**Background**
A university group studies how a two-legged machine keeps its balance while walking slowly. It needs a pair of bipedal walking robot legs under a small pelvis, with no arms or head. Computer and power stay in the group's existing cabinet. The robot works indoors below an overhead trolley that carries a safety line and the umbilical.

**Goals**
- Walk straight ahead on a level floor. Each foot lands at least 130 mm ahead of the other, lifts at least 20 mm, and takes no more than 8 s a step.
- Stand on either foot alone, for any time, on a floor within 0.5° of level.
- Hold any pose with the power cut.
- Know every joint's angle at power-up, without moving.
- Cut the drives at overtravel, when the legs touch, or when the sensor supply is lost.

**Constraints**
- The line may catch a fall with 800 N, at up to 60° from upright in any direction. Its hook sits at most 1.15 m above the floor.
- Mass: at most 20 kg.
- The cabinet supplies 24 V, with 200 W continuous and 15 A peak. It has six DC servo amplifiers, each 1.5 A continuous and 2.5 A peak, with an output for a holding device. Its safety circuit has spare inputs and an emergency stop on the operator's pendant.
- The umbilical ends in D-sub plugs to IEC 60807-3 (three 15-way, three 25-way, one 9-way) and a 12 mm round two-pin plug with 5 V. It pulls sideways with under 1 N.
- One machine a year. This is a premium product: dependable work matters more than cost.
- The maker is a toolroom that works in metal. One machine can't pay for moulds, dies or patterns, and one fitter assembles it.

## Design

## Six amplifiers, and a weight that must cross over

I take 16.5 kg, or 162 N. Three cases size the legs:

- **One foot.** The weight acts 68 mm inward of the standing leg, so every joint in that leg carries 162 × 0.068 = 11 N·m sideways.
- **Deepest pose.** The hip sinks to 645 mm above the ankle, with the right ankle 140 ahead of it. The knee is then 62 ahead of the ankle. The foot's support ends about 72 behind the ankle, so the weight puts at most 162 × 0.134 = 22 N·m on the knee.
- **A fall.** 800 N at 60° gives 693 N sideways at the top.

A level foot, a step and ground clearance need pitch at ankle, hip and knee. That uses all six amplifiers, so no joint can shift the weight sideways. The feet must reach under it instead.

| Choice | Taken | Alternative | Why it loses |
|---|---|---|---|
| Sideways balance | A bar from each heel, 24 past the robot's middle | Soles that overlap the middle | With the feet side by side, one would lie on the other |
| Joint drive | Screw actuator on a lever | Gearbox on the joint | 1° of gear play moves the hip 710 × tan 1° = 12 mm |
| Screw | Ball screw and brake | Self-locking sliding screw | At 35 % efficiency, 233 N × 45 mm = 10.5 N·m; the knee needs 22 |
| Link | 50 × 50 × 3 tube | 10 × 50 flat bar | 11 N·m over 710 mm bends it 9.5 mm sideways; the tube bends 0.2 |

## Reach and the two bars

Thigh and shank are 375 and 335 between axes. The longest reach puts an ankle 290 ahead at a hip height of 645: √(290² + 645²) = 707 of the 710 available. Steps are 150.

The bars must not meet. The left one sits 14 behind its ankle and runs through notches in both ankle cheeks. The right one is cranked back to 72, which leaves 41 between them when the feet are level. Each tip passes the other sole by 7. A swinging foot that crosses the other bar lifts 32, since the bars stand 23 high.

If the sole bears on its inner edge, a bar carries 162 × (68 − 37) / (89 − 37) = 97 N. At the sole's edge the left bar is 14 wide and 14.3 deep, so the stress is 97 × 51 / 477 = 10 MPa. Stiffness decides the depth, because any droop tips the robot toward the bar. For the same reason the bar's pad is only 1 thick and 6 long, at the very tip.

## One drive, used six times

The motor gives 0.05 N·m at 1.5 A. Through 5:1 at 85 % and a 2 mm lead at 90 %, thrust is 2π × 0.05 × 5 × 0.85 × 0.9 / 0.002 = 600 N, or 1,000 N at 2.5 A.

| Joint | Range | Used in a step | Shortest lever | Torque at 600 N | Needed |
|---|---|---|---|---|---|
| Hip | 40° forward, 20° back | 33° forward, 6° back | 46.6 mm | 28 N·m | 11 |
| Knee | 0 to 65° | 10 to 43° | 45.4 mm | 27 N·m | 22 |
| Ankle | ±30° | 25° and 19° | 44.6 mm | 26.8 N·m | 12 |

The strokes are 59, 64 and 58 mm, so one 64 mm stroke serves all. Ball screws run back, so each motor has a spring-applied brake of 0.08 N·m. It holds 2π × 0.08 × 5 / 0.002 = 1,250 N at the rod.

The knee drive sits behind the thigh and the ankle drive in front of the shank. The hip motor stands up in the pelvis. Hung on the thigh it would end 363 below the hip, and the bent knee's lever rises to 337.

At both ends of travel a rubber ring takes the blow. At full extension the nut lands on the free washer of a small thrust bearing, so it can't jam on the screw.

## Joints that resist the sideways moment

A tongue is clamped on a Ø12 shaft between two cheeks. The 6001 bearings are 58 apart, so 11 N·m puts 190 N on each. With peak thrust and weight, one bearing sees (1,000 + 162) / 2 + 190 = 770 N.

The outer bearing cap is also a 72-tooth pulley. Its belt turns a potentiometer with a 20-tooth pulley: 65° becomes 234° of its 340°. That gives the angle at power-up, and the motor encoders give fine position.

Lobes on the cheek press two limit switches just past the range. A ribbon switch on each bar's front edge detects a touch.

## Catching a fall

Pelvis plate, two posts and top beam form a closed frame. Sideways, each post end carries 693 / 2 × 127 / 2 = 22 N·m. The posts are therefore angles with a solid pad at each end, bolted to plate and beam.

The line hooks into a swivelling lifting eye, rated 300 kg at any angle; the catch asks for 800 / 9.81 = 82. A fixed M8 eye bolt's 140 kg holds only for a straight pull. The eye's 25 mm seat bears on the beam itself, through a 26 mm hole in the cover. Its M8 stud runs through the beam into a lock nut, because 12 mm of aluminium thread is short for a lifting eye.

## Pieces for a single machine

Nothing here needs a mould or die. Flat pieces are laser-cut, and precise holes are finished on the mill.

| Pieces | Material | Process | What it asks of the shape |
|---|---|---|---|
| Plate, beam, ears, soles, retainers | 6061-T6 | Laser, then drilled, reamed or milled | Flat outlines |
| Posts, cheeks, tongues, housings, spines, bars | 6061-T6 | Milled | Round inside corners, few set-ups |
| Thigh and shank | 6061-T6 square tube | Sawn, drilled, windows milled | Tongues milled to the tube's measured bore |
| Cross spacers, push tubes | 7075-T6 | Turned | Threads at the ends |
| Joint shafts, trunnion pins | 42CrMo4 | Turned; pins ground | Reliefs beside the seats |
| Cover, panel, sensor brackets | 5052-H32 | Laser; cover and brackets bent, panel pocketed on the mill | Bends of 3 mm inside radius on the brackets, 1.5 on the cover |
| Floor pads | Natural rubber | Laser | Flat, bonded |

Gearmotors, ball screws, bearings, rod ends, belts, potentiometers, switches, connectors, lifting eye and screws are bought.

## Leads across moving joints

All seven D-sub sockets stand on one board behind a 178 mm wide front panel. Each motor has its own lead from there. A trunk serves a small board behind each shank, into which the sensors on shank and foot plug. Leads are clipped on both sides of every joint they cross. The ankle loop has an estimated 10 mm of slack at the toes-down stop.

The stop loop runs through a relay held by the 5 V supply, a wire bridge in a plug on the board and all twelve limit switches. The ribbon switches act through safety relays in the cabinet.

## Order of assembly and service

1. Build the six drives, the feet and the links as separate units.
2. Join foot, shank, thigh and hip fork. Set each joint's limit switches before its sensor bracket covers them.
3. Pin in the drives. Two trunnion pins and one rod pin release a drive again.
4. Fit panel and posts to the pelvis plate, bolt on the legs, then add beam, cover and eye, and the eye's nut from below.
5. Plug in the leads, clamp the legs straight to store the zeros, and test brakes and stop loop with the robot hanging.

## Check against the brief

| Target | Verdict |
|---|---|
| Step of 130 mm | Met: 150 |
| Lift of 20 mm | Met: 25 on the first half step, 32 when passing |
| 8 s a step | To be tested: the slowest joint moves add up to 5 s at 20 to 25°/s |
| One foot, floor within 0.5° | Missed: estimated 11 mm from tipping; with the weight about 500 up, 1.3°. The floor's 0.5° takes 500 × tan 0.5° = 4.4 of the 11, and the umbilical's 1 N, about 1,000 up, takes 1,000 / 162 = 6.2. The 0.4 left is too little to trust to an estimate. Soles and bars must give more support, by reach or stiffness; how much has to be worked out for the loaded foot, and it costs room between the feet |
| Hold without power | Met: 1,250 N held; on one foot, with the shank leaning 30°, the knee needs at most 162 × (0.168 + 0.072) / 0.0454 = 856 N |
| Angle at power-up | Met: the widest range, 65°, takes 234° of the potentiometer's 340°, so each reading means one angle |
| Cut the drives | To be tested with the robot hanging |
| 800 N at 60° | To be tested: about 100 MPa estimated in the posts; the lifting eye is rated 300 kg at any angle, against 82 |
| Hook at 1.15 m | Met: 1,028 with the legs straight |
| 20 kg | Met: 16.5 |
| 24 V, 200 W, 15 A peak | To be tested: three loaded motors and six brakes take 3 × 36 + 18 = 126 W; all six motors at 1.5 A would take 234 W, and at 2.5 A the peak would be 6 × 2.5 + 18 / 24 = 15.75 A. Both are over, so the controller must cap the motors' total current before release |
| Cabinet plugs | Met: three 15-way, three 25-way and one 9-way D-sub socket, and a 12 mm two-pin one |
| Cost | Not costed |

These weak spots remain:

- On one foot, an estimated 2 to 3 N sideways at the panel tips the robot. A stop button there would need 2.5 N, so the panel has none, and the operator uses the pendant's stop.
- With the feet level, one hip moved alone by about 3° brings the bars together. The controller refuses any move that brings a bar within 8 of the other foot's bar or toe; the ribbon switches are the second barrier.

The model below doesn't have the added support on one foot. I won't release it for building until it does.

design.py (build123d, millimetres) builds the pieces and their assembly, and ends with product, the parts list, where each made piece names the folder of its shop programs. Its other words: bodies: what moves as one, the first standing still; joins: how the copies of a body hold; joints: a tree, each at 0 in the pose drawn; loops: pins that close a linkage; couples: gears, screws, belts and cables; followers: pushed along until they touch; cables: drawn only; order: each copy with the way it comes from, and how far; show: about six seconds of the product at work; yearly: how many are made in a year; spec: the ratings, loads, sizes and flows of such a product; drives: what moves each axis; balances: it walks, flies, swims or balances. Part 1 of 3:

FILE: design.py
import math
from collections import defaultdict

from build123d import *

# Link coordinates: x to the robot's left, y to its back, z up, origin on a joint axis. Outlines are (y, z).

# ---- Skeleton
LEG_X = 68  # leg centre from the middle
ANKLE_Z, SHANK, THIGH = 75, 335, 375
THIGH_TILT, SHANK_TILT = 3.5, 2  # stance: the knees stand a little forward
HIP_RANGE, KNEE_RANGE, ANKLE_RANGE = (-40, 20), (0, 65), (-30, 30)  # about x, from the upright leg

# ---- Screws
PITCH = {2: 0.4, 3: 0.5, 4: 0.7, 5: 0.8, 6: 1, 8: 1.25}
CLEAR = {2: 2.4, 3: 3.4, 4: 4.5, 5: 5.5, 8: 9}
WASHER_T = {3: 0.5, 6: 1.6, 8: 1.6}  # ISO 7089
SINK = 2.24  # ISO 10642 head over thread diameter
DOWEL_D, DOWEL_SEAT, DOWEL_SLIP, DOWEL_L, DOWEL_IN = 5, 4.98, 5.02, 12, 7  # pressed into the plate, DOWEL_IN slips into the cheek
LEAD_IN, WIDE_LEAD_IN = 0.5, 1

# ---- Joint: a tongue keyed on a shaft, between two cheeks with a 6001 bearing each
TUBE, TUBE_WALL, TUBE_R, TUBE_GAP = 50, 3, 3, 36  # TUBE_GAP: from a joint axis to the tube's end, clear of the switch lobes
FORK = TUBE / 2  # the cheeks' and ears' inner faces
CHEEK_T, CHEEK_R, CHEEK_BLEND = 10, 32, 5.5
BEARING_BORE, BEARING_D, BEARING_W, BEARING_RING = 12, 28, 8, 17.1  # 6001
CAP_D, CAP_T, CAP_BORE, CAP_PCD, CAP_SCREWS = 44, 3, 24, 36, 3
CAP_SPIGOT_D, CAP_SPIGOT_L = BEARING_D - 0.06, CHEEK_T - BEARING_W
SHIM_D, SHIM_T = 18, 1  # DIN 988; the thickness is picked at assembly, so that the tongue fills the fork
TONGUE_W, BARREL_R, TONGUE_HUB_R, TONGUE_RIM, TONGUE_WEB, TONGUE_BLEND = TUBE - 2 * SHIM_T, 25, 10.5, 3.5, 5, 7.5
PLUG, PLUG_END, PLUG_LEG, PLUG_ROOT, PLUG_LEAD = TUBE - 2 * TUBE_WALL - 0.2, 102, 6, 39, 2  # milled to the bore of the one length of tube, as measured
PLUG_REBATE = 1.5  # clears the tube's inside corners
POCKET_R, TONGUE_POCKET_END = 3.5, 30
SHAFT_D, SHAFT_HEAD_D, SHAFT_HEAD_T, SHAFT_THREAD, SHAFT_PITCH = 11.99, 17, 3, 16, 1  # M12 x 1, through the lock nut's ring
SHAFT_SEAT = FORK + BEARING_W  # head and nut bear here
SHAFT_RELIEF_D, SHAFT_RELIEF_W = 10.5, 2
KEY_W, KEY_L, KEY_IN_SHAFT, KEY_IN_HUB = 4, 20, 2.5, 1.8  # DIN 6885 A

# ---- Angle sensor: the joint disc is an HTD 3M pulley, fixed to the fork; its belt turns a potentiometer on the tongue's link
BELT_PITCH, BELT_W, BELT_BACK, BELT_LAND, BELT_TEETH = 3, 6, 0.8, 0.38, 102
DISC_TEETH, PINION_TEETH, POT_Z = 72, 20, 80
DISC_OD, PINION_OD = (round(n * BELT_PITCH / math.pi - 2 * BELT_LAND, 1) for n in (DISC_TEETH, PINION_TEETH))
GROOVE_W, GROOVE_DEPTH, TEETH_W = 2, 1.3, 7
DISC_D, DISC_L, DISC_FLANGE, DISC_BORE_L = 72, 27, 1.5, 19
DISC_RECESS_D, DISC_RECESS, DISC_BOSS_D, DISC_EYE = 60, 4, 20, 8
BELT_X = FORK + CHEEK_T + DISC_L - DISC_FLANGE - TEETH_W / 2
BRACKET_T, BRACKET_R, BRACKET_IN, BRACKET_OUT, BRACKET_BACK, BRACKET_CORNER = 3, 3, -10, 72, 30, 2
THIGH_BRACKET_H, SHANK_BRACKET_H, BRACKET_HOLES = 64, 52, 30
PLUG_SCREWS = (POT_Z - BRACKET_HOLES / 2, POT_Z + BRACKET_HOLES / 2)  # from the joint axis
POT_D, POT_L, POT_BUSH, POT_BUSH_L, POT_SHAFT, POT_SHAFT_L = 30, 16, 10, 7, 6, 26
POT_SLOT, POT_WASHER_D, POT_WASHER_T = 12, 16, 1  # slid 6 toward the joint, the belt lifts over the flanges; slid back, it is tight
POT_PEG_D, POT_PEG_L, POT_PEG_AT = 3, 2, 11  # the peg runs in a second slot and keeps the case from turning
PINION_HUB_D, PINION_HUB_L, PINION_FLANGE_D, PINION_FLANGE = 14, 7.5, 23, 1.2

# ---- Limit switches: two lobes on each cheek press them; each is set by itself to open 1.5 degrees past the range
SWITCH_Y, SWITCH_Z, SWITCH_HOLES = 10.5, 49.3, 9.5
SWITCH_L, SWITCH_H, SWITCH_T, SWITCH_FOOT, SWITCH_TAG, SWITCH_TAGS = 19.8, 10.2, 6.4, 2.9, 6.4, 8
SWITCH_HINGE, SWITCH_REACH, SWITCH_LIFT, SWITCH_ROLLER, SWITCH_RISE, SWITCH_LEVER_W = (-8.6, 7.6), 16, 12.5, 4.8, 3.4, 3.6
SWITCH_PLATE_T, SWITCH_PLATE_HEAD, SWITCH_PLATE_TAIL = 4, (20, 10), (12, 34)
SWITCH_SLOT_W, SWITCH_SET, SWITCH_SLOTS = 4, 1, (-17, -27)  # each plate slides SWITCH_SET either way, for a switch that works 0.8 early or late
# The roller is down 1.3 at the end of the range, 2 where the switch opens, and 2.4 on the dwell, which lasts past the hard stop; it bottoms at 2.8
LOBE_R, LOBE_FOOT, LOBE_LEAD, LOBE_RAMP, LOBE_DWELL = 35.1, 30, 9, 7, 8  # two radii, then degrees

# ---- Actuator: z along the screw, motor up, origin on the trunnion axis
HOUSING_W, HOUSING_D, HOUSING_FOOT, HOUSING_BLOCK = 47.8, 32, -19, 14
WAIST_W, WAIST_D, FLANGE, FLANGE_T, FLANGE_HOLES = 32, 26, 38, 5, 30
HOUSING_TOP, HIP_HOUSING_TOP = 75, 45  # the hip's is short, so that its motor passes the cover's lip with 25 to spare for a finger
WINDOW_W, WINDOW_L, HIP_WINDOW_L, WINDOW_DOWN, HOUSING_BORE = 20, 46, 21, 9, 17  # each _DOWN is measured from the housing's top
THRUST_BORE, THRUST_D, THRUST_W, THRUST_RING = 8, 22, 14, 12.5  # a matched pair of 708 bearings; their seat is bored 0.02 short of the pair as measured
RETAINER_T, RETAINER_BORE, RETAINER_HOLES = 3, 14, 23
MOTOR_PLATE_T, MOTOR_PCD, MOTOR_PILOT_L = 4, 26, 6
GEARHEAD, MOTOR_ADAPTER, MOTOR, ENCODER = (34, 28), (32, 9), (30, 48), (30, 13)  # diameter, length
GEARHEAD_SEAM = (10, 0.6)  # between its bearing flange and its ring gear: height, width
BRAKE = (30, 15)  # in the motor's black tail; springs close it, and it holds 1250 N at the rod
OUTLET, OUTLET_Z = (5, 11), 2  # the leads leave under it, on the encoder
TIE_W, TIE_T, TIE_HEAD, TIE_AT = 4.8, 1.3, (5.6, 8, 7.9), 59  # holds them to the motor; from the gearhead's face
DRIVE_D, DRIVE_FLAT, DRIVE_FLAT_L, MOTOR_SHAFT_L, SCREW_DOWN = 6, 0.5, 10, 22, 21
COUPLING_D, COUPLING_L, COUPLING_DOWN, COUPLING_SCREWS = 16, 24, 31.5, (5, 19)
SCREW_D, SCREW_LEAD, STROKE, OVERRUN = 10, 2, 64, 2.5
NUT_FLANGE_D, NUT_FLANGE_T, NUT_FLATS, NUT_THREAD, NUT_THREAD_L, NUT_BODY_D, NUT_L = 32, 5, 27, 20, 13, 18, 24
BUFFER_D, BUFFER_BORE, BUFFER_T = 18, 10.4, 2  # the padded hard stops, on the retainer and on the nut's end; neither turns
STOP_BEARING_BORE, STOP_BEARING_D, STOP_BEARING_H, STOP_WASHER_T, STOP_PLAY = 8, 16, 5, 1.5, 0.2  # F8-16M: the nut lands on its free washer, and can't jam
GUIDE_D, GUIDE_L, GUIDE_SEAT_L = 18.7, 5, 3
NUT_HOME = HOUSING_FOOT - RETAINER_T - BUFFER_T - OVERRUN  # the nut's top, drawn right in
STOP_Z = NUT_HOME - NUT_L - STROKE - OVERRUN - BUFFER_T
GUIDE_Z = STOP_Z - STOP_BEARING_H
SCREW_TIP = GUIDE_Z - GUIDE_SEAT_L
PUSH_D, PUSH_BORE, PUSH_END, PUSH_THREAD_L, PUSH_TIP_D = 26, 19, 18, 16, 18
PUSH_L, ANKLE_PUSH_L = 122, 138
PUSH_FLATS, PUSH_FLATS_L, VENT_D, VENT_AT = 22, 14, 2.5, 23  # spanner flats, and a vent for the bore, from the closed end
ROD_END_OUT, HIP_ROD_END_OUT = 24.5, 26.5  # from the push tube's end to the pin; the hip's stands further out, so that its buffer stops the motor short of the pelvis plate
PIN_D, PIN_HEAD_D, PIN_HEAD_T, PIN_THREAD_L = 8, 13, 5.5, 11  # ISO 7379
TRUNNION_HEAD_D, TRUNNION_HEAD_T, TRUNNION_LOCK_X = 18, 4, 17  # a set screw in the housing's face locks each pin
TRUNNION_D, TRUNNION_TIP_X, TRUNNION_GROOVE_D, TRUNNION_GROOVE_W, TRUNNION_RELIEF_W = 7.98, 10, 7, 4.15, 1.1  # the pin stands 14 deep in the housing
BUSH_D, BUSH_L, BUSH_FLANGE_D, BUSH_FLANGE_T, BUSH_BEND = 10, 5.5, 15, 1, 0.9  # its seat is chamfered 1 x 45 degrees, clear of the bend
BALL_D, BALL_W, EYE_D, EYE_W, EYE_STUD, EYE_THREAD = 15.9, 12, 24, 9, 42, 25  # rod end M8, ISO 12240-4
CLEVIS_GAP, CLEVIS_W = 20, 30
CUP_D, CUP_DEPTH, CUP_HOLE, CUP_SLEEVE_D, CUP_L = 20, 1.3, 8.1, 13, 5.2  # the rim keeps the rod end from rolling
CUP_CONE = (10.5, 13.5)  # centres the spacer on the ball, to which it is bonded

# ---- Where the actuators are pinned
HIP_TRUNNION, HIP_PIN = (60, 0), (50, -201)  # pelvis, thigh
KNEE_TRUNNION, KNEE_PIN = (96, -175), (47, -37)  # thigh, shank from the knee
ANKLE_TRUNNION, ANKLE_PIN = (-73, 208), (-56, 56)  # shank from the ankle, foot from the floor

# ---- Thigh and shank
EAR_T, EAR_CORNER = 5, 5
THIGH_EAR = [(1, -160), (114, -160), (114, -186), (42, -246), (25, -268), (1, -268)]
THIGH_EAR_SCREWS = [(11, z) for z in (-175, -215, -255)]
SHANK_EAR = [(-91, 226), (-91, 190), (-58, 190), (-25, 150), (12, 150), (12, 226)]
SHANK_EAR_SCREWS = [(0, 163), (0, 214)]
KNEE_CHEEK_TOP, KNEE_CHEEK_SCREWS, KNEE_PILOT = 58, [(-12, 46), (12, 46)], 3
SPACER_D, SPACER_FIT, SPACER_THREAD = 10, 0.03, 13  # cross spacers through the tubes
EAR_PILOT_D, EAR_PILOT_L = 8, 4.5  # the spacers' ends take the actuators' thrust from the ears
LEVER_BOSS_R, LEVER_ROOT, LEVER_NOTCH = 10, (20, 6), -22
REAR_WINDOW_W, THIGH_WINDOWS, SHANK_WINDOWS = 28, [(-165, -110), (-255, -178), (-315, -268)], [(110, 154)]
CHAFE_PAD, CHAFE_Z = (26, 14, 3), 44

# ---- Foot
PAD_T, SOLE_T, TOE, HEEL = 2, 5, -184, 51
SOLE_Z = PAD_T + SOLE_T
SOLE_OUT, SOLE_WAIST, SOLE_IN, TOE_IN, TOE_TAB, SOLE_LAND, SOLE_CORNER = 52, 49, -37, -61, 18, 28, 3  # x runs outward from the leg's centre
# A deep bar on each sole reaches past the robot's middle, so that the centre of gravity lies over the foot that stands. Its tip passes the other sole by 7
HEEL_BAR_TIP, HEEL_BAR_W, HEEL_BAR_TIP_Z, BAR_PAD_L, BAR_PAD_T = -LEG_X - 24, 14, 10, 6, 1
# The left bar runs through a notch in both cheeks; the right one stands between them and is cranked back, to leave 41 between the two when the feet are side by side
HEEL_BAR_Y, NOTCH_ROOM = {1: 14, -1: 72}, (3, 2)  # NOTCH_ROOM: beside the bar, for a lead, and above it
CRANK_X, CRANK_Y, CRANK_SCREW_X, CRANK_SCREW_Y = 22, (24, 49), 16, (30, 43)
GUARD_L, GUARD_W, GUARD_T, GUARD_AT = 48, 8, 3, (-67, 11)  # a switching strip along each bar's upper front edge is the first to touch the other foot, at any lift; x and z of its middle
SOLE_GROOVE_X, SOLE_GROOVE_W, SOLE_GROOVE_DEPTH, SOLE_WINDOW = 41.5, 9, 3, (36, 40)
SOLE_SLOT = (24, 32)  # under the spine, between its screws
ANKLE_CHEEK = [(-132, SOLE_Z), (-132, 24), (-72, 44), (-15, 47), (-15, ANKLE_Z), (22, ANKLE_Z), (22, 40), (44, 24), (44, SOLE_Z)]
ANKLE_ARCH = [(-112, 0), (-112, 22), (-70, 36), (-20, 37), (-20, 0)]
ANKLE_CHEEK_SCREWS, ANKLE_DOWEL = (-122, -13, 34), -3
SPINE = [(-160, SOLE_Z), (-160, 37), (-84, 41), (-66, 67), (-45, 67), (-36, SOLE_Z)]
SPINE_FLOOR, SPINE_SCREWS, SPINE_LUG_R, SPINE_WINDOW, SPINE_WINDOW_AT = 7, (-148, -100, -50), 10, (84, 13), (-100, 26)
BLOCK, BLOCK_HOLES, BLOCK_IN = (30, 20, 16), 22, 12  # BLOCK_IN: the floor switches from toe and heel
FLOOR_SWITCHES, BLOCK_TOP = (TOE + BLOCK_IN, HEEL - BLOCK_IN), SOLE_Z + BLOCK[2]
FLOOR_SWITCH_D, FLOOR_SWITCH_BODY, PLUNGER_D, PAD_HOLE = 10, (14, 10), 5, 8

# ---- Pelvis, from the middle of the hip axis
PLATE_X, PLATE_FRONT, PLATE_BACK, PLATE_Z, PLATE_T, PLATE_CORNER = 138, -62, 68, 46, 8, 5.5
DECK_Z = PLATE_Z + PLATE_T
PLATE_SLOT_W, PLATE_SLOT_Y = 44, 17  # the hip actuators swing in these
PLATE_WINDOWS = [(-26, 26, -44, -8), (-26, 26, 14, 50), (50, 80, -50, 6), (108, 131, -4, 61)]  # x0, x1, y0, y1, and mirrored
HIP_CHEEK = [(-22, 0), (-22, PLATE_Z), (46, PLATE_Z), (73, 8), (73, -13), (0, -13)]
HIP_CHEEK_SCREWS, HIP_DOWEL, HIP_LUG_R, HIP_WINDOW_D, HIP_WINDOW_AT = (-12, 34), 11, 12, 20, (36, 14)
HIP_SPACERS, HIP_PILOT_L, HIP_DOWEL_SLIP = [(-2, 35), (18, 32)], 9.5, 5.1  # two spacers make a fork of the cheeks before the thigh goes in
BEAM_Z, BEAM_T, BEAM_Y, BEAM_NOSE_R, EYE_Y = 181, 12, (-38, -12), 14, 3
TOP_Z = BEAM_Z + BEAM_T
FALL_LOAD, FALL_ANGLE = 800, 60  # plate, posts and beam make a stiff frame for the safety line's pull: newtons, and degrees from upright in any direction
POST_W, POST_T, POST_FOOT_Y, POST_SLOPE, POST_EDGE_R = 28, 3, -66, 8, 4
POST_FRONT_T, POST_PAD = 4, 10  # its front wall, and the pad at each end
POST_BOLTS, BEAM_BOLTS = [(124, y) for y in (-52, -19)], [(x, sum(BEAM_Y) / 2) for x in (119, 131)]  # up through the plate, and down through the beam
POST_SKIRT_Y, POST_RIM, POST_SCREWS = -56, 2, [(y, PLATE_Z + PLATE_T / 2) for y in (-43, -28)]  # its side laps the plate's end, and stands POST_RIM past it
POST_EAR, POST_SLOT, POST_SLOT_AT = [(BEAM_Y[1], 168), (20, 177), (20, TOP_Z), (-26, TOP_Z), (-26, BEAM_Z)], (38, 8), (-3, 185.5)  # the cover's end lies on it
COVER_T, COVER_R, COVER_BACK, COVER_LIP, COVER_FACET, COVER_FRONT, COVER_SKIRT, COVER_CORNER = 1.5, 1.5, 22, 10, -40, -54, 165, 4
COVER_SCREWS, COVER_HOLE = [(x, sum(BEAM_Y) / 2) for x in (-100, -38, 38, 100)], 26
PANEL_W, PANEL_H, PANEL_T, PANEL_CORNER, PANEL_TILT, PANEL_Y, PANEL_GAP = 178, 120, 3, 16, 10, -60, 1
STAY_T, STAY_L, STAY_BACK, STAY_SCREWS, PANEL_SCREWS = 6, 102, -24, (-51, -32), (22, 88)
STAY_X = PANEL_W / 2 - 4
COLUMN, ROWS = 55, (102, 70, 38)
# IEC 60807-3: flange, fixing holes, shell, rear body, cut-out. The flanges lie in pockets in the panel's back, which leave the wall that a plug can reach through
DSUB = {9: (30.8, 25, 16.3, 19.3, 20.5), 15: (39.2, 33.3, 24.7, 27.5, 28.8), 25: (53, 47, 38.4, 41.3, 42.5)}
DSUB_FLANGE_H, DSUB_FLANGE_T, DSUB_SHELL_H, DSUB_SHELL_L, DSUB_BODY_H, DSUB_BODY_L = 12.5, 1, 7.9, 6, 10.7, 6
DSUB_CUT_H, DSUB_HOLE, DSUB_CORNER, DSUB_POCKET, DSUB_ROOM, DSUB_NUT_D, DSUB_NUT_L = 11.4, 3.1, 2.5, 2, 1.2, 5, 4.5
SOCKETS = [("Motor socket", 15, COLUMN, ROWS[0]), ("Motor socket", 15, -COLUMN, ROWS[0]),
           ("Signal socket", 25, COLUMN, ROWS[1]), ("Signal socket", 25, -COLUMN, ROWS[1]), ("Signal socket", 25, -COLUMN, ROWS[2]),
           ("Foot socket", 9, 0, ROWS[1]), ("Stop socket", 15, COLUMN, ROWS[2])]
SUPPLY_AT, SUPPLY_D, SUPPLY_L, SUPPLY_PINS = (0, ROWS[2]), 12, 10, 5.4
BOARD_W, BOARD_Y, BOARD_T, BOARD_HOLE = 158, (10, 110), 1.6, 18
BOARD_GAP = DSUB_FLANGE_T + DSUB_BODY_L - DSUB_POCKET
STANDOFFS, STANDOFF_D = [(-50, 16), (50, 16), (-28, 86), (28, 86)], 4.2

# ---- Plugs and clips
JST = {"XH": (2.5, 1, 5.8, 9.8, None), "PH": (2, 1, 4.5, 8, 9.6), "PHD": (2, 2, 5, 8.8, 11.6)}  # pitch, rows, thickness, length plugged from above, and from the side
PLUGS = {"Power": ("XH", 4), "Lead": ("XH", 2), "Signal": ("PHD", 16), "Encoder": ("PH", 7), "Sensor": ("PH", 3), "Switch": ("PH", 2)}
STOP_PLUG_AT, SUPPLY_PLUG_AT = (0, 82), (0, 20)
LEG_PLUGS = {"hip motor": ("Power", 42, 86), "knee motor": ("Power", 56, 86), "ankle motor": ("Power", 70, 86),  # on the board, and mirrored
             "hip encoder": ("Encoder", 14, 54), "knee encoder": ("Encoder", 32, 54), "trunk": ("Signal", 51, 54), "hip pot": ("Sensor", 66, 54), "hip limits": ("Switch", 74.5, 54)}
JUNCTION_W, JUNCTION_H, JUNCTION_Z, JUNCTION_HOLES, JUNCTION_GAP, JUNCTION_PLUG_OUT = 52, 30, 184, 34, 6, 2  # a small board behind each shank
JUNCTION_PLUGS = {"ankle encoder": ("Encoder", 0, 1), "knee pot": ("Sensor", 14, 1), "knee limits": ("Switch", -14, 1), "guard": ("Switch", -21.2, 1),  # x, and the upper or lower edge
                  "trunk": ("Signal", 0, -1), "toe": ("Switch", 13.2, -1), "heel": ("Switch", -13.2, -1), "ankle pot": ("Sensor", 21.2, -1), "ankle limits": ("Switch", -21.2, -1)}
TAIL_PLUG, TAIL_PLUG_AT = (8, 6, 14), {1: (78, 38, -104), -1: (60, -3, -150)}  # it hangs in the hip potentiometer's lead, beside the left and the right thigh
CLIP_W, CLIP_BAND, CLIP_TAIL, CLIP_REACH = 10, 1.2, 5, 8  # CLIP_REACH: from the screw to the bundle's near side
CLIPS = {6: "Cable clip", 8: "Pair clip", 10: "Bundle clip"}
# Each clip as its bundle's diameter and its screw's y and z: every lead is held on both sides of each joint that it crosses
POWER_CLIP, SIGNAL_CLIP, HIP_CLIP = (8, -30, 71), (10, STAY_BACK, 92), (8, STAY_BACK, 128)  # on the stay's inner face and its back edge
THIGH_CLIPS, EAR_CLIP, SHANK_CLIP, FOOT_CLIP = [(8, 2, -122), (10, -16, -140), (10, -18, -284)], (10, -27, 195), (6, -12, 128), (6, -4, 30)

LOW, HIGH = (Align.CENTER, Align.CENTER, Align.MIN), (Align.CENTER, Align.CENTER, Align.MAX)
X, Y, Z = Vector(1, 0, 0), Vector(0, 1, 0), Vector(0, 0, 1)


# ---- Features that many pieces have

def on(origin, normal, across=None):
    """A place at origin whose z is normal."""
    return Location(Plane(origin, x_dir=across or (Z if abs(Vector(normal).Z) < 0.9 else X), z_dir=normal))


def tapped(d, depth):
    """A blind tapped hole at each active place, with its deeper core hole."""
    Cylinder(d / 2, depth, align=HIGH, mode=Mode.SUBTRACT)
    Cylinder((d - PITCH[d]) / 2, depth + 2.5 * PITCH[d], align=HIGH, mode=Mode.SUBTRACT)


def bored(d, depth):
    """A plain hole at each active place."""
    Cylinder(d / 2, depth, align=HIGH, mode=Mode.SUBTRACT)


def sunk(mouth):
    """A 90 degree countersink or lead-in at each active place."""
    Cone(0, mouth / 2, mouth / 2, align=HIGH, mode=Mode.SUBTRACT)


def inside_corners(sketch):
    """The corners of a sketch that a cutter leaves round."""
    face, found = sketch.faces()[0], []
    for corner in face.vertices():
        at = Vector(corner)
        ways = [(1 - 2 * end) * edge.tangent_at(end) for edge in face.edges() for end in (0, 1) if (edge @ end - at).length < 1e-4]
        if sum(ways, Vector()).length > 0.05 and not face.is_inside(at + sum(ways, Vector()).normalized() * 0.1):
            found.append(corner)
    return found


def corners_at(sketch, points):
    return [sketch.vertices().sort_by_distance((*point, 0))[0] for point in points]


def outline(points, mode=Mode.ADD):
    """A polygon, whichever way round its points go."""
    area = sum(a[0] * b[1] - a[1] * b[0] for a, b in zip(points, points[1:] + points[:1]))
    Polygon(*(points if area > 0 else points[::-1]), align=None, mode=mode)


def box_between(x0, x1, y0, y1, z0, z1, mode=Mode.ADD):
    with Locations(((x0 + x1) / 2, (y0 + y1) / 2, (z0 + z1) / 2)):
        Box(abs(x1 - x0), abs(y1 - y0), abs(z1 - z0), mode=mode)


def turned(profile):
    """Revolves a half section of (diameter, z) about z."""
    with BuildSketch(Plane.XZ) as half:
        outline([(d / 2, z) for d, z in profile])
    revolve(half.sketch, Axis.Z)


def swung(r, degrees):
    """The point r from a joint axis, turned about x from straight down."""
    return r * math.sin(math.radians(degrees)), -r * math.cos(math.radians(degrees))


# ---- Joint pieces

def cheek_head(z, sweep):
    """The round end of a cheek, with a switch lobe past each end of the tongue's sweep: a ramp, then a dwell."""
    with BuildSketch() as head:
        Circle(CHEEK_R)
        for start in (sweep[0] - LOBE_LEAD - LOBE_DWELL, sweep[1] + LOBE_LEAD):
            with BuildLine():
                dwell = ThreePointArc(*[swung(LOBE_R, start + share * LOBE_DWELL) for share in (0, 0.5, 1)])
                Polyline(dwell @ 1, swung(LOBE_FOOT, start + LOBE_DWELL + LOBE_RAMP), swung(LOBE_FOOT, start - LOBE_RAMP), dwell @ 0)
            make_face()
    with Locations((0, z)):
        add(head.sketch)


def bearing_seat(z):
    """Seat for a 6001 bearing, right through, and the tapped holes of its cap."""
    with Locations(on((CHEEK_T / 2, 0, z), X)):
        bored(BEARING_D, CHEEK_T)
        with PolarLocations(CAP_PCD / 2, CAP_SCREWS):
            bored(3, CHEEK_T)
    with Locations(*[on((side * CHEEK_T / 2, 0, z), side * X) for side in (1, -1)]):
        sunk(BEARING_D + 2 * LEAD_IN)


def make_hip_cheek():
    with BuildPart() as cheek:
        with BuildSketch(Plane.YZ) as side:
            outline(HIP_CHEEK)
            fillet(corners_at(side, HIP_CHEEK[3:5]), HIP_LUG_R)
            cheek_head(0, HIP_RANGE)
            fillet(inside_corners(side), CHEEK_BLEND)
            with Locations(HIP_WINDOW_AT):
                Circle(HIP_WINDOW_D / 2, mode=Mode.SUBTRACT)
            with Locations(HIP_TRUNNION):
                Circle(BUSH_D / 2, mode=Mode.SUBTRACT)
            with Locations(*HIP_SPACERS):
                Circle(EAR_PILOT_D / 2, mode=Mode.SUBTRACT)
        extrude(amount=CHEEK_T / 2, both=True)
        bearing_seat(0)
        with Locations(*[on((s * CHEEK_T / 2, *HIP_TRUNNION), s * X) for s in (1, -1)]):
            sunk(BUSH_D + 2 * WIDE_LEAD_IN)
        with Locations(*[on((s * CHEEK_T / 2, *at), s * X) for s in (1, -1) for at in HIP_SPACERS]):
            sunk(EAR_PILOT_D + 2 * LEAD_IN)
        with Locations(*[(0, y, PLATE_Z) for y in HIP_CHEEK_SCREWS]):
            tapped(5, 14)
        with Locations((0, HIP_DOWEL, PLATE_Z)):
            bored(HIP_DOWEL_SLIP, DOWEL_IN + 1)
            sunk(HIP_DOWEL_SLIP + 2 * LEAD_IN)
    return cheek.part


def make_knee_cheek(side):
    """side: +1 for the cheek on the thigh's left face, -1 for its right."""
    with BuildPart() as cheek:
        with BuildSketch(Plane.YZ) as shape:
            outline([(-FORK, 0), (FORK, 0), (FORK, KNEE_CHEEK_TOP), (-FORK, KNEE_CHEEK_TOP)])
            fillet(shape.vertices().group_by(Axis.Y)[-1], EAR_CORNER)
            cheek_head(0, KNEE_RANGE)
            fillet(inside_corners(shape), CHEEK_BLEND)
            with Locations(*KNEE_CHEEK_SCREWS):
                Circle(CLEAR[5] / 2, mode=Mode.SUBTRACT)
        extrude(amount=CHEEK_T / 2, both=True)
        bearing_seat(0)
        with Locations(*[on((-side * CHEEK_T / 2, *at), -side * X) for at in KNEE_CHEEK_SCREWS]):
            bored(SPACER_D, KNEE_PILOT)  # takes the end of a cross spacer
            sunk(SPACER_D + 2 * LEAD_IN)
    return cheek.part


def make_knee_cheek_left():
    return make_knee_cheek(1)


def make_knee_cheek_right():
    return make_knee_cheek(-1)


def make_ankle_cheek():
    with BuildPart() as cheek:
        with BuildSketch(Plane.YZ) as side:
            outline(ANKLE_CHEEK)
            outline(ANKLE_ARCH, Mode.SUBTRACT)
            with Locations((HEEL_BAR_Y[1], 0)):
                Rectangle(HEEL_BAR_W + 2 * NOTCH_ROOM[0], BLOCK_TOP + NOTCH_ROOM[1], align=LOW[1:], mode=Mode.SUBTRACT)
            cheek_head(ANKLE_Z, [180 + a for a in ANKLE_RANGE])
            fillet(inside_corners(side), CHEEK_BLEND)
        extrude(amount=CHEEK_T / 2, both=True)
        bearing_seat(ANKLE_Z)
        with Locations(*[on((0, y, SOLE_Z), -Z) for y in ANKLE_CHEEK_SCREWS]):
            tapped(5, 12.5)
        with Locations(on((0, ANKLE_DOWEL, SOLE_Z), -Z)):
            bored(DOWEL_SLIP, DOWEL_IN + 1)
            sunk(DOWEL_SLIP + 2 * LEAD_IN)
        with Locations(on((CHEEK_T / 2, *FOOT_CLIP[1:]), X)):
            bored(3, CHEEK_T)
    return cheek.part


def make_tongue(lever=False):
    """A barrel on the joint axis with a two-legged plug that goes down into the link's tube."""
    half = PLUG / 2
    with BuildPart() as tongue:
        with BuildSketch(Plane.YZ) as side:
            outline([(-half, 0), (half, 0), (half, -PLUG_END), (-half, -PLUG_END)])
            chamfer(side.vertices().group_by(Axis.Y)[0], PLUG_LEAD)
            Circle(BARREL_R)
            with Locations((0, -PLUG_ROOT)):
                Rectangle(PLUG - 2 * PLUG_LEG, PLUG_END, align=(Align.CENTER, Align.MAX), mode=Mode.SUBTRACT)
            fillet(inside_corners(side), TONGUE_BLEND)
        extrude(amount=TONGUE_W / 2, both=True)
        for s in (1, -1):
            box_between(s * half, s * TUBE, -TUBE, TUBE, -TUBE_GAP, -PLUG_END, Mode.SUBTRACT)  # the tube stops on this shoulder
            with BuildSketch(Plane.YZ.offset(s * (half - PLUG_REBATE))):
                with Locations(*[(t * (half - PLUG_REBATE + TONGUE_BLEND), -PLUG_END) for t in (1, -1)]):
                    SlotCenterToCenter(2 * (PLUG_END - TUBE_GAP), 2 * TONGUE_BLEND, rotation=90)
            extrude(amount=s * TUBE, mode=Mode.SUBTRACT)
        if lever:
            front, back = KNEE_PIN[0] - LEVER_BOSS_R, KNEE_PIN[0] + LEVER_BOSS_R
            arm = [(half - 1, LEVER_NOTCH - 10), (half - 1, 0), LEVER_ROOT, (back, KNEE_PIN[1] + 6), (back, KNEE_PIN[1] - LEVER_BOSS_R),
                   (front, KNEE_PIN[1] - LEVER_BOSS_R), (front, LEVER_NOTCH), (half, LEVER_NOTCH), (half, LEVER_NOTCH - 10)]
            with BuildSketch(Plane.YZ) as fork:
                outline(arm)
                fillet(corners_at(fork, arm[3:6]), LEVER_BOSS_R - 0.5)
                fillet(corners_at(fork, arm[6:8]), TONGUE_BLEND)
                Circle(BARREL_R)
                fillet(inside_corners(fork), TONGUE_BLEND)
                with Locations(KNEE_PIN):
                    Circle(PIN_D / 2, mode=Mode.SUBTRACT)
            extrude(amount=CLEVIS_W / 2, both=True)
            box_between(-CLEVIS_GAP / 2, CLEVIS_GAP / 2, BARREL_R + 1, 2 * back, -PLUG_END, BARREL_R, Mode.SUBTRACT)
            with Locations(*[on((s * CLEVIS_W / 2, *KNEE_PIN), s * X) for s in (1, -1)]):
                sunk(PIN_D + 2 * LEAD_IN)
        for s in (1, -1):  # a pocket in each side leaves hub, web and rim
            with BuildSketch(Plane.YZ.offset(s * TONGUE_WEB / 2)):
                Circle(BARREL_R - TONGUE_RIM)
                with Locations((0, -TONGUE_POCKET_END / 2)):
                    RectangleRounded(PLUG - 2 * TONGUE_RIM, TONGUE_POCKET_END, POCKET_R)
                Circle(TONGUE_HUB_R, mode=Mode.SUBTRACT)
            extrude(amount=s * TONGUE_W, mode=Mode.SUBTRACT)
        with Locations(on((TONGUE_W / 2, 0, 0), X)):
            bored(BEARING_BORE, TONGUE_W)
        with Locations(*[on((s * TONGUE_W / 2, 0, 0), s * X) for s in (1, -1)]):
            sunk(BEARING_BORE + 2 * LEAD_IN)
        box_between(-TUBE, TUBE, 0, BEARING_BORE / 2 + KEY_IN_HUB, -KEY_W / 2, KEY_W / 2, Mode.SUBTRACT)
        with Locations(*[on((0, half, -z), Y) for z in PLUG_SCREWS]):
            bored(5, PLUG)
    return tongue.part


def make_knee_tongue():
    return make_tongue(lever=True)


SHAFT_END = SHAFT_SEAT + SHAFT_THREAD
SHAFT_PROFILE = [(0, SHAFT_END), (BEARING_BORE - 1.5, SHAFT_END), (BEARING_BORE, SHAFT_END - 0.75), (BEARING_BORE, SHAFT_SEAT + 1),
                 (SHAFT_RELIEF_D, SHAFT_SEAT + 1), (SHAFT_RELIEF_D, SHAFT_SEAT + 1 - SHAFT_RELIEF_W), (SHAFT_D, SHAFT_SEAT + 1 - SHAFT_RELIEF_W),
                 (SHAFT_D, -SHAFT_SEAT), (SHAFT_HEAD_D, -SHAFT_SEAT), (SHAFT_HEAD_D, LEAD_IN - SHAFT_SEAT - SHAFT_HEAD_T),
                 (SHAFT_HEAD_D - 2 * LEAD_IN, -SHAFT_SEAT - SHAFT_HEAD_T), (0, -SHAFT_SEAT - SHAFT_HEAD_T)]


def make_joint_shaft():
    with BuildPart() as shaft:
        turned(SHAFT_PROFILE)
        with BuildSketch(Plane.YZ.offset(BEARING_BORE / 2 - KEY_IN_SHAFT)):
            SlotOverall(KEY_L, KEY_W, rotation=90)
        extrude(amount=KEY_W, mode=Mode.SUBTRACT)
    return shaft.part


SPIGOT = [(CAP_BORE, -CAP_SPIGOT_L), (CAP_SPIGOT_D - 2 * LEAD_IN, -CAP_SPIGOT_L), (CAP_SPIGOT_D, LEAD_IN - CAP_SPIGOT_L), (CAP_SPIGOT_D, 0), (CAP_D, 0)]
CAP_PROFILE = [*SPIGOT, (CAP_D, CAP_T - LEAD_IN), (CAP_D - 2 * LEAD_IN, CAP_T), (CAP_BORE, CAP_T)]
TEETH_Z = DISC_L - DISC_FLANGE - TEETH_W
DISC_PROFILE = [*SPIGOT, (CAP_D, TEETH_Z), (DISC_OD, TEETH_Z), (DISC_OD, TEETH_Z + TEETH_W), (DISC_D, TEETH_Z + TEETH_W), (DISC_D, DISC_L),
                (DISC_EYE, DISC_L), (DISC_EYE, DISC_BORE_L), (CAP_BORE, DISC_BORE_L)]


def make_bearing_cap():
    with BuildPart() as cap:
        turned(CAP_PROFILE)
        with PolarLocations(CAP_PCD / 2, CAP_SCREWS):
            Hole(CLEAR[3] / 2)
    return cap.part


def make_joint_disc():
    """The outer bearing cap and the sensor's HTD 3M pulley in one."""
    with BuildPart() as disc:
        turned(DISC_PROFILE)
        with BuildSketch(Plane.XY.offset(DISC_L)):
            Circle(DISC_RECESS_D / 2)
            Circle(DISC_BOSS_D / 2, mode=Mode.SUBTRACT)
        extrude(amount=-DISC_RECESS, mode=Mode.SUBTRACT)
        with BuildSketch(Plane.XY.offset(TEETH_Z)):
            with PolarLocations(DISC_OD / 2 - GROOVE_DEPTH + GROOVE_W, DISC_TEETH):
                SlotOverall(2 * GROOVE_W, GROOVE_W)
        extrude(amount=TEETH_W, mode=Mode.SUBTRACT)
        with PolarLocations(CAP_PCD / 2, CAP_SCREWS):
            Hole(CLEAR[3] / 2)
    return disc.part


def make_bracket(height):
    """One leg lies on the tube, the other carries the potentiometer, whose axis is x."""
    face, back = -FORK - BRACKET_T, BRACKET_OUT - BRACKET_T
    with BuildPart() as bracket:
        with BuildSketch() as section:
            outline([(BRACKET_IN, face), (BRACKET_OUT, face), (BRACKET_OUT, BRACKET_BACK), (back, BRACKET_BACK), (back, -FORK), (BRACKET_IN, -FORK)])
            fillet(corners_at(section, [(back, -FORK)]), BRACKET_R)
            fillet(corners_at(section, [(BRACKET_OUT, face)]), BRACKET_R + BRACKET_T)
        extrude(amount=height / 2, both=True)
        fillet(bracket.edges().filter_by(Axis.Y).group_by(Axis.X)[0] + bracket.edges().filter_by(Axis.X).group_by(Axis.Y)[-1], BRACKET_CORNER)
        with Locations(*[on((0, face, s * BRACKET_HOLES / 2), -Y) for s in (1, -1)]):
            bored(CLEAR[5], BRACKET_T)
        with BuildSketch(Plane.YZ.offset(back)):
            SlotCenterToCenter(POT_SLOT, POT_BUSH + 0.3, rotation=90)
            with Locations((POT_PEG_AT, 0)):
                SlotCenterToCenter(POT_SLOT, POT_PEG_D + 0.3, rotation=90)
        extrude(amount=BRACKET_T, mode=Mode.SUBTRACT)
    return bracket.part


def make_thigh_bracket():
    return make_bracket(THIGH_BRACKET_H)


def make_shank_bracket():
    return make_bracket(SHANK_BRACKET_H)


def make_switch_plate():
    """Carries one limit switch; its y points to the joint axis."""
    with BuildPart() as plate:
        with BuildSketch() as shape:
            Rectangle(*SWITCH_PLATE_HEAD)
            Rectangle(*SWITCH_PLATE_TAIL, align=(Align.CENTER, Align.MAX))
            fillet(shape.vertices(), 1.5)
            with GridLocations(SWITCH_HOLES, 0, 2, 1):
                Circle(2 / 2, mode=Mode.SUBTRACT)
            with Locations(*[(0, y) for y in SWITCH_SLOTS]):
                SlotCenterToCenter(2 * SWITCH_SET, SWITCH_SLOT_W, rotation=90, mode=Mode.SUBTRACT)
        extrude(amount=SWITCH_PLATE_T)
    return plate.part


# ---- Thigh and shank

def link_tube(z0, z1, plug_screws, spacers, switches, clips, windows):
    """A length of square tube. Both sides are drilled alike, so that it serves either leg."""
    with BuildSketch(Plane.XY.offset(z0)) as section:
        RectangleRounded(TUBE, TUBE, TUBE_R)
        Rectangle(TUBE - 2 * TUBE_WALL, TUBE - 2 * TUBE_WALL, mode=Mode.SUBTRACT)
    extrude(section.sketch, amount=z1 - z0)
    with Locations(*[on((0, FORK, z), Y) for z in plug_screws]):
        bored(CLEAR[5], TUBE)
    with Locations(*[on((FORK, *at), X) for at in spacers]):
        bored(SPACER_D, TUBE)
    slots = [(t * SWITCH_Y, z + toward * dz) for z, toward in switches for dz in SWITCH_SLOTS for t in (1, -1)]
    with Locations(*[on((FORK, *at), X) for at in slots + [clip[1:] for clip in clips]]):
        bored(3, TUBE)
    for low, high in windows:
        with BuildSketch(Plane.XZ.offset(-FORK)) as window:
            with Locations((0, (low + high) / 2)):
                SlotOverall(high - low, REAR_WINDOW_W, rotation=90)
        extrude(window.sketch, amount=TUBE_WALL, mode=Mode.SUBTRACT)


def make_thigh_tube():
    with BuildPart() as tube:
        link_tube(TUBE_GAP - THIGH, -TUBE_GAP, [-z for z in PLUG_SCREWS], THIGH_EAR_SCREWS + [(y, z - THIGH) for y, z in KNEE_CHEEK_SCREWS],
                  [(-SWITCH_Z, 1)], THIGH_CLIPS, THIGH_WINDOWS)
    return tube.part


def make_shank_tube():
    with BuildPart() as tube:
        link_tube(TUBE_GAP, SHANK - TUBE_GAP, [*PLUG_SCREWS, *(SHANK - z for z in PLUG_SCREWS)], SHANK_EAR_SCREWS,
                  [(SWITCH_Z, -1), (SHANK - SWITCH_Z, 1)], [SHANK_CLIP], SHANK_WINDOWS)
        with Locations(*[on((s * JUNCTION_HOLES / 2, FORK, JUNCTION_Z), Y) for s in (1, -1)]):
            bored(3, TUBE_WALL)
    return tube.part


def make_ear(points, screws, trunnion, pins=(), clips=()):
    """A flat plate that serves on either side; its x and y are the link's y and z."""
    with BuildPart() as ear:
        with BuildSketch() as shape:
            outline(points)
            fillet(shape.vertices(), EAR_CORNER)
        extrude(amount=EAR_T)
        for d, spots in ((EAR_PILOT_D, screws), (BUSH_D, [trunnion]), (PIN_D, pins), (3, clips)):
            for spot in spots:
                with Locations(spot):
                    Hole(d / 2)
        for spot, mouth in [(trunnion, BUSH_D + 2 * WIDE_LEAD_IN), *[(pin, PIN_D + 2 * LEAD_IN) for pin in pins]]:
            with Locations(on((*spot, EAR_T), Z), on((*spot, 0), -Z)):
                sunk(mouth)
    return ear.part


def make_thigh_ear():
    return make_ear(THIGH_EAR, THIGH_EAR_SCREWS, KNEE_TRUNNION, pins=[HIP_PIN])


def make_shank_ear():
    return make_ear(SHANK_EAR, SHANK_EAR_SCREWS, ANKLE_TRUNNION, clips=[EAR_CLIP[1:]])


EAR_SPACER_L, KNEE_SPACER_L = TUBE - 0.1, TUBE + 2 * KNEE_PILOT - 0.1  # a little short, so that the screws clamp the tube


def make_spacer(length, pilot=0):
    with BuildPart() as spacer:
        Cylinder((SPACER_D - SPACER_FIT) / 2, length)
        if pilot:
            Cylinder((EAR_PILOT_D - SPACER_FIT) / 2, length + 2 * pilot)
        rims = spacer.edges().filter_by(GeomType.CIRCLE).sort_by(Axis.Z)
        chamfer([rims[0], rims[-1]], LEAD_IN)
        with Locations(*[on((0, 0, s * (length / 2 + pilot)), s * Z) for s in (1, -1)]):
            tapped(5, SPACER_THREAD)
    return spacer.part


def make_ear_spacer():
    return make_spacer(EAR_SPACER_L, EAR_PILOT_L)


def make_knee_spacer():
    return make_spacer(KNEE_SPACER_L)


def make_hip_spacer():
    return make_spacer(2 * FORK, HIP_PILOT_L)


def make_junction():
    """The board that shares out the trunk to the shank's and the foot's sensors; its y runs up the shank."""
    with BuildPart() as board:
        with BuildSketch():
            RectangleRounded(JUNCTION_W, JUNCTION_H, 1)
            with GridLocations(JUNCTION_HOLES, 0, 2, 1):
                Circle(3.2 / 2, mode=Mode.SUBTRACT)
        extrude(amount=BOARD_T)
    return board.part


def make_chafe_pad():
    with BuildPart() as pad:
        with BuildSketch():
            RectangleRounded(*CHAFE_PAD[:2], 1)
        extrude(amount=CHAFE_PAD[2])
    return pad.part


# ---- Actuator

def make_actuator_housing(top=HOUSING_TOP, window=WINDOW_L):
    with BuildPart() as housing:
        with Locations((0, 0, HOUSING_FOOT)):
            Box(HOUSING_W, HOUSING_D, HOUSING_BLOCK - HOUSING_FOOT, align=LOW)
        chamfer(housing.faces().filter_by(Axis.X).edges(), WIDE_LEAD_IN)  # leads it in between the bushes
        with Locations((0, 0, top)):
            Box(WAIST_W, WAIST_D, top - HOUSING_BLOCK, align=HIGH)
            Box(FLANGE, FLANGE, FLANGE_T, align=HIGH)
        with BuildSketch(Plane.XZ):  # the coupling is reached through this window
            with Locations((0, top - WINDOW_DOWN - window / 2)):
                RectangleRounded(WINDOW_W, window, CHEEK_BLEND)
        extrude(amount=FLANGE, both=True, mode=Mode.SUBTRACT)
        with Locations((0, 0, top)):
            bored(HOUSING_BORE, top - HOUSING_FOOT)  # pilot of the gearhead
            sunk(HOUSING_BORE + 2 * LEAD_IN)
            with GridLocations(FLANGE_HOLES, FLANGE_HOLES, 2, 2):
                bored(3, FLANGE_T)
        with Locations(on((0, 0, HOUSING_FOOT), -Z)):
            bored(THRUST_D, THRUST_W)  # seat of the 708 pair
            sunk(THRUST_D + 2 * LEAD_IN)
            with GridLocations(RETAINER_HOLES, RETAINER_HOLES, 2, 2):
                tapped(3, 8.5)
        with Locations(*[on((s * HOUSING_W / 2, 0, 0), s * X) for s in (1, -1)]):
            bored(PIN_D, HOUSING_W / 2)  # seats of the trunnion pins, in line
            sunk(PIN_D + 2 * LEAD_IN)
        with Locations(*[on((s * TRUNNION_LOCK_X, HOUSING_D / 2, 0), Y) for s in (1, -1)]):
            bored(4, HOUSING_D / 2)
    return housing.part


def make_hip_actuator_housing():
    return make_actuator_housing(HIP_HOUSING_TOP, HIP_WINDOW_L)


TRUNNION_L, HIP_TRUNNION_L = (FORK + plate + 0.5 - TRUNNION_TIP_X for plate in (EAR_T, CHEEK_T))  # the head stands clear of the plate
TRUNNION_GROOVE_Z = TRUNNION_LOCK_X - TRUNNION_TIP_X


def make_trunnion_pin(length=TRUNNION_L):
    """Its tip is z = 0."""
    with BuildPart() as pin:
        Cylinder(TRUNNION_D / 2, length, align=LOW)
        with Locations((0, 0, length)):
            Cylinder(TRUNNION_HEAD_D / 2, TRUNNION_HEAD_T, align=LOW)
        chamfer(pin.edges().filter_by(GeomType.CIRCLE).sort_by(Axis.Z)[0], LEAD_IN)
        chamfer(pin.edges().filter_by(GeomType.CIRCLE).sort_by(Axis.Z)[-1], WIDE_LEAD_IN)
        for middle, width in ((TRUNNION_GROOVE_Z, TRUNNION_GROOVE_W), (length - TRUNNION_RELIEF_W / 2, TRUNNION_RELIEF_W)):  # for the set screw, and for the grinding wheel
            with BuildSketch(Plane.XY.offset(middle)):
                Circle(PIN_D)
                Circle(TRUNNION_GROOVE_D / 2, mode=Mode.SUBTRACT)
            extrude(amount=width / 2, both=True, mode=Mode.SUBTRACT)
    return pin.part


def make_hip_trunnion_pin():
    return make_trunnion_pin(HIP_TRUNNION_L)


def make_retainer():
    with BuildPart() as plate:
        with BuildSketch():
            RectangleRounded(HOUSING_D, HOUSING_D, 2)
            Circle(RETAINER_BORE / 2, mode=Mode.SUBTRACT)
        extrude(amount=RETAINER_T)
        with Locations((0, 0, RETAINER_T)):
            with GridLocations(RETAINER_HOLES, RETAINER_HOLES, 2, 2):
                CounterSinkHole(CLEAR[3] / 2, SINK * 3 / 2, counter_sink_angle=90)
    return plate.part


def make_motor_plate():
    with BuildPart() as plate:
        with BuildSketch():
            RectangleRounded(FLANGE, FLANGE, 1)
            Circle(HOUSING_BORE / 2 + 0.15, mode=Mode.SUBTRACT)
            with GridLocations(FLANGE_HOLES, FLANGE_HOLES, 2, 2):
                Circle(CLEAR[3] / 2, mode=Mode.SUBTRACT)
        extrude(amount=MOTOR_PLATE_T)
        with Locations((0, 0, MOTOR_PLATE_T)):
            with PolarLocations(MOTOR_PCD / 2, 4):
                CounterSinkHole(CLEAR[3] / 2, SINK * 3 / 2, counter_sink_angle=90)
    return plate.part


def make_push_tube(length=PUSH_L):
    """Its top, at z = 0, screws on the ball nut's M20 x 1; its closed end takes the rod end's M8."""
    with BuildPart() as tube:
        Cylinder(PUSH_D / 2, length, align=HIGH)
        chamfer(tube.edges().sort_by(Axis.Z)[0], (PUSH_D - PUSH_TIP_D) / 2)
        chamfer(tube.edges().sort_by(Axis.Z)[-1], LEAD_IN)
        bored(PUSH_BORE, length - PUSH_END)
        bored(NUT_THREAD, PUSH_THREAD_L)
        bored(8, length)
        for s in (1, -1):
            box_between(s * PUSH_FLATS / 2, s * PUSH_D, -PUSH_D, PUSH_D, -length, PUSH_FLATS_L - length, Mode.SUBTRACT)
        with Locations(on((PUSH_D / 2, 0, VENT_AT - length), X)):
            bored(VENT_D, PUSH_D / 2)
    return tube.part


def make_ankle_push_tube():
    return make_push_tube(ANKLE_PUSH_L)


def make_guide_bush():
    with BuildPart() as bush:
        Cylinder(GUIDE_D / 2, GUIDE_L, align=HIGH)
        chamfer(bush.edges().sort_by(Axis.Z)[0], LEAD_IN)
        bored(CLEAR[4], GUIDE_L)
        bored(STOP_BEARING_BORE, GUIDE_SEAT_L)
    return bush.part


def make_buffer():
    return make_ring(BUFFER_BORE, BUFFER_D, BUFFER_T)


ROD_SPACER_L, HIP_ROD_SPACER_L = (gap / 2 - BALL_W / 2 - 0.1 for gap in (CLEVIS_GAP, TUBE))


def make_rod_spacer(length=ROD_SPACER_L):
    """Bears on the rod end's ball at z = 0; its rim reaches back to the eye."""
    with BuildPart() as spacer:
        with Locations((0, 0, -CUP_DEPTH)):
            Cylinder(CUP_D / 2, CUP_L, align=LOW)
        Cylinder(CUP_SLEEVE_D / 2, length, align=LOW)
        chamfer(spacer.faces().sort_by(Axis.Z)[-1].edges(), WIDE_LEAD_IN)  # leads it into the fork
        Cone(CUP_CONE[1] / 2, CUP_CONE[0] / 2, CUP_DEPTH, align=HIGH, mode=Mode.SUBTRACT)
        Hole(CUP_HOLE / 2)
        with Locations((0, 0, length)):
            sunk(CUP_HOLE + 2 * LEAD_IN)
    return spacer.part


def make_hip_rod_spacer():
    return make_rod_spacer(HIP_ROD_SPACER_L)


# ---- Foot

CHEEK_X = FORK + CHEEK_T / 2
CHEEK_SCREWS = [(s * CHEEK_X, y) for s in (1, -1) for y in ANKLE_CHEEK_SCREWS]

HEEL_BAR_SCREWS = {1: [(s * CHEEK_X, HEEL_BAR_Y[1]) for s in (1, -1)], -1: [(s * CRANK_SCREW_X, y) for s in (1, -1) for y in CRANK_SCREW_Y]}
SOLE_SCREWS = {side: [(0, y) for y in SPINE_SCREWS] + HEEL_BAR_SCREWS[side] for side in (1, -1)}
BLOCKS = {1: FLOOR_SWITCHES, -1: FLOOR_SWITCHES[:1]}  # the right heel's switch sits in its bar
BLOCK_SCREWS = {side: [(s * BLOCK_HOLES / 2, y) for s in (1, -1) for y in BLOCKS[side]] for side in (1, -1)}
HEEL_BAR = [(FORK + CHEEK_T, SOLE_Z), (FORK + CHEEK_T, BLOCK_TOP), (-CHEEK_X, BLOCK_TOP), (HEEL_BAR_TIP, HEEL_BAR_TIP_Z),
            (HEEL_BAR_TIP, BAR_PAD_T), (HEEL_BAR_TIP + BAR_PAD_L, BAR_PAD_T), (SOLE_IN - 1, SOLE_Z)]  # (x, z), from the front
HEEL_BAR_RISE = math.degrees(math.atan2(BLOCK_TOP - HEEL_BAR_TIP_Z, -CHEEK_X - HEEL_BAR_TIP))  # of its top


def sole_outline(side, back):
    """The sole from its toe to back, with the tab on its inner side."""
    return [(side * x, y) for x, y in ((TOE_IN, TOE), (SOLE_OUT, TOE), (SOLE_OUT, back), (SOLE_IN, back), (SOLE_IN, TOE + TOE_TAB), (TOE_IN, TOE + TOE_TAB))]


def make_sole(side):
    """side: +1 for the left foot, -1 for the right."""
    middle, waist = (TOE + HEEL) / 2, HEEL - TOE - 2 * SOLE_LAND
    with BuildPart() as sole:
        with BuildSketch(Plane.XY.offset(PAD_T)) as plan:
            outline(sole_outline(side, HEEL))
            fillet(plan.vertices(), SOLE_CORNER)
            with Locations((side * (SOLE_WAIST + SOLE_LAND / 2), middle)):
                RectangleRounded(SOLE_LAND, waist, CHEEK_BLEND, mode=Mode.SUBTRACT)
            RectangleRounded(*SOLE_WINDOW, CHEEK_BLEND, mode=Mode.SUBTRACT)
            with Locations(*[(0, (a + b) / 2) for a, b in zip(SPINE_SCREWS, SPINE_SCREWS[1:])]):
                RectangleRounded(*SOLE_SLOT, CHEEK_BLEND, mode=Mode.SUBTRACT)
        extrude(amount=SOLE_T)
        with BuildSketch(Plane.XY.offset(SOLE_Z)):  # a groove leaves a rib along the outer edge
            with Locations((side * SOLE_GROOVE_X, middle)):
                SlotOverall(waist, SOLE_GROOVE_W, rotation=90)
        extrude(amount=-SOLE_GROOVE_DEPTH, mode=Mode.SUBTRACT)
        with Locations(*[on((x, y, PAD_T), -Z) for x, y in SOLE_SCREWS[side] + CHEEK_SCREWS]):
            CounterSinkHole(CLEAR[5] / 2, SINK * 5 / 2, counter_sink_angle=90)
        for d, points in ((DOWEL_SEAT, [(CHEEK_X, ANKLE_DOWEL), (-CHEEK_X, ANKLE_DOWEL)]), (3, BLOCK_SCREWS[side]), (FLOOR_SWITCH_D + 0.5, [(0, y) for y in FLOOR_SWITCHES])):
            with Locations(*points):
                Hole(d / 2)
    return sole.part


def make_sole_left():
    return make_sole(1)


def make_sole_right():
    return make_sole(-1)


def make_heel_bar_left():
    """A straight beam, screwed to the sole under both cheeks."""
    with BuildPart() as bar:
        with BuildSketch(Plane.XZ.offset(-HEEL_BAR_Y[1])):
            outline(HEEL_BAR)
        extrude(amount=HEEL_BAR_W / 2, both=True)
        with Locations(*[on((*at, SOLE_Z), -Z) for at in HEEL_BAR_SCREWS[1]]):
            tapped(5, 9)
    return bar.part


def make_heel_bar_right():
    """The same arm, cranked back from a block that is screwed to the sole between the cheeks."""
    front, back = (HEEL_BAR_Y[-1] + t * HEEL_BAR_W / 2 for t in (-1, 1))
    with BuildPart() as bar:
        with BuildSketch() as plan:
            outline([(-CRANK_X, CRANK_Y[0]), (CRANK_X, CRANK_Y[0]), (CRANK_X, CRANK_Y[1]), (CRANK_X + front - CRANK_Y[1], front),
                     (-HEEL_BAR_TIP, front), (-HEEL_BAR_TIP, back), (CRANK_X, back), (-CRANK_X, CRANK_Y[1])])
            fillet(inside_corners(plan), CHEEK_BLEND)
        extrude(amount=BLOCK_TOP)
        with BuildSketch(Plane.XZ):
            outline([(-x, z) for x, z in HEEL_BAR])
        extrude(amount=-back, mode=Mode.INTERSECT)
        with Locations(*[on((*at, SOLE_Z), -Z) for at in HEEL_BAR_SCREWS[-1]]):
            tapped(5, 9)
        with Locations((0, FLOOR_SWITCHES[1])):
            Hole(FLOOR_SWITCH_D / 2)  # M10 x 1
    return bar.part


def make_foot_spine():
    """Two ribs on one floor; the ankle's rod end lies between their lugs."""
    with BuildPart() as spine:
        with BuildSketch(Plane.YZ) as side:
            outline(SPINE)
            fillet(corners_at(side, SPINE[2:5]), SPINE_LUG_R)
            fillet(corners_at(side, SPINE[1:2]), EAR_CORNER)
            with Locations(SPINE_WINDOW_AT):
                SlotOverall(*SPINE_WINDOW, mode=Mode.SUBTRACT)
            with Locations(ANKLE_PIN):
                Circle(PIN_D / 2, mode=Mode.SUBTRACT)
        extrude(amount=CLEVIS_W / 2, both=True)
        box_between(-CLEVIS_GAP / 2, CLEVIS_GAP / 2, TOE, HEEL, SOLE_Z + SPINE_FLOOR, ANKLE_Z, Mode.SUBTRACT)
        with Locations(*[on((s * CLEVIS_W / 2, *ANKLE_PIN), s * X) for s in (1, -1)]):
            sunk(PIN_D + 2 * LEAD_IN)
        with Locations(*[(0, y) for y in SPINE_SCREWS]):
            Hole(5 / 2)
    return spine.part


def make_switch_block():
    with BuildPart() as block:
        with BuildSketch():
            RectangleRounded(*BLOCK[:2], 3)
            Circle(FLOOR_SWITCH_D / 2, mode=Mode.SUBTRACT)  # M10 x 1
            with GridLocations(BLOCK_HOLES, 0, 2, 1):
                Circle(CLEAR[3] / 2, mode=Mode.SUBTRACT)
        extrude(amount=BLOCK[2])
    return block.part


def make_pad(points, plunger):
    """As it lies under the left foot; for the right it is turned over."""
    with BuildPart() as pad:
        with BuildSketch() as plan:
            outline(points)
            fillet(plan.vertices(), SOLE_CORNER)
            with Locations((0, plunger)):
                Circle(PAD_HOLE / 2, mode=Mode.SUBTRACT)
        extrude(amount=PAD_T)
    return pad.part


def make_sole_pad():
    return make_pad(sole_outline(1, TOE + SOLE_LAND), FLOOR_SWITCHES[0])


def make_heel_pad():
    return make_pad([(SOLE_IN, HEEL - SOLE_LAND), (SOLE_OUT, HEEL - SOLE_LAND), (SOLE_OUT, HEEL), (SOLE_IN, HEEL)], FLOOR_SWITCHES[1])


def make_bar_pad():
    """Thin and short, so that the bar bears at its very tip and hardly sinks."""
    with BuildPart() as pad:
        Box(BAR_PAD_L, HEEL_BAR_W, BAR_PAD_T, align=LOW)
    return pad.part


# ---- Pelvis

HIP_CHEEKS_X = [s * LEG_X + t * CHEEK_X for s in (1, -1) for t in (1, -1)]
PANEL_PLACE = Pos(0, PANEL_Y, DECK_Z) * Rot(90 + PANEL_TILT, 0, 0)  # the panel's back; its y runs up, its z forward


def both_sides(points):
    return [(s * x, y) for s in (1, -1) for x, y in points]


def make_pelvis_plate():
    with BuildPart() as plate:
        with BuildSketch(Plane.XY.offset(PLATE_Z)) as plan:
            with Locations((0, (PLATE_FRONT + PLATE_BACK) / 2)):
                RectangleRounded(2 * PLATE_X, PLATE_BACK - PLATE_FRONT, PLATE_CORNER)
            for x0, x1, y0, y1 in [*PLATE_WINDOWS, (LEG_X - PLATE_SLOT_W / 2, LEG_X + PLATE_SLOT_W / 2, PLATE_SLOT_Y, 2 * PLATE_BACK)]:
                with Locations(*{(s * (x0 + x1) / 2, (y0 + y1) / 2) for s in (1, -1)}):
                    RectangleRounded(x1 - x0, y1 - y0, PLATE_CORNER, mode=Mode.SUBTRACT)
        extrude(amount=PLATE_T)
        for d, xs, ys in ((CLEAR[5], HIP_CHEEKS_X, HIP_CHEEK_SCREWS), (DOWEL_SEAT, HIP_CHEEKS_X, [HIP_DOWEL]), (CLEAR[3], (STAY_X, -STAY_X), STAY_SCREWS)):
            with Locations(*[(x, y, DECK_Z) for x in xs for y in ys]):
                bored(d, PLATE_T)
        with Locations(*both_sides(POST_BOLTS)):
            Hole(CLEAR[5] / 2)
        with Locations(*[on((s * PLATE_X, *at), s * X) for s in (1, -1) for at in POST_SCREWS]):
            tapped(4, 10.5)
    return plate.part
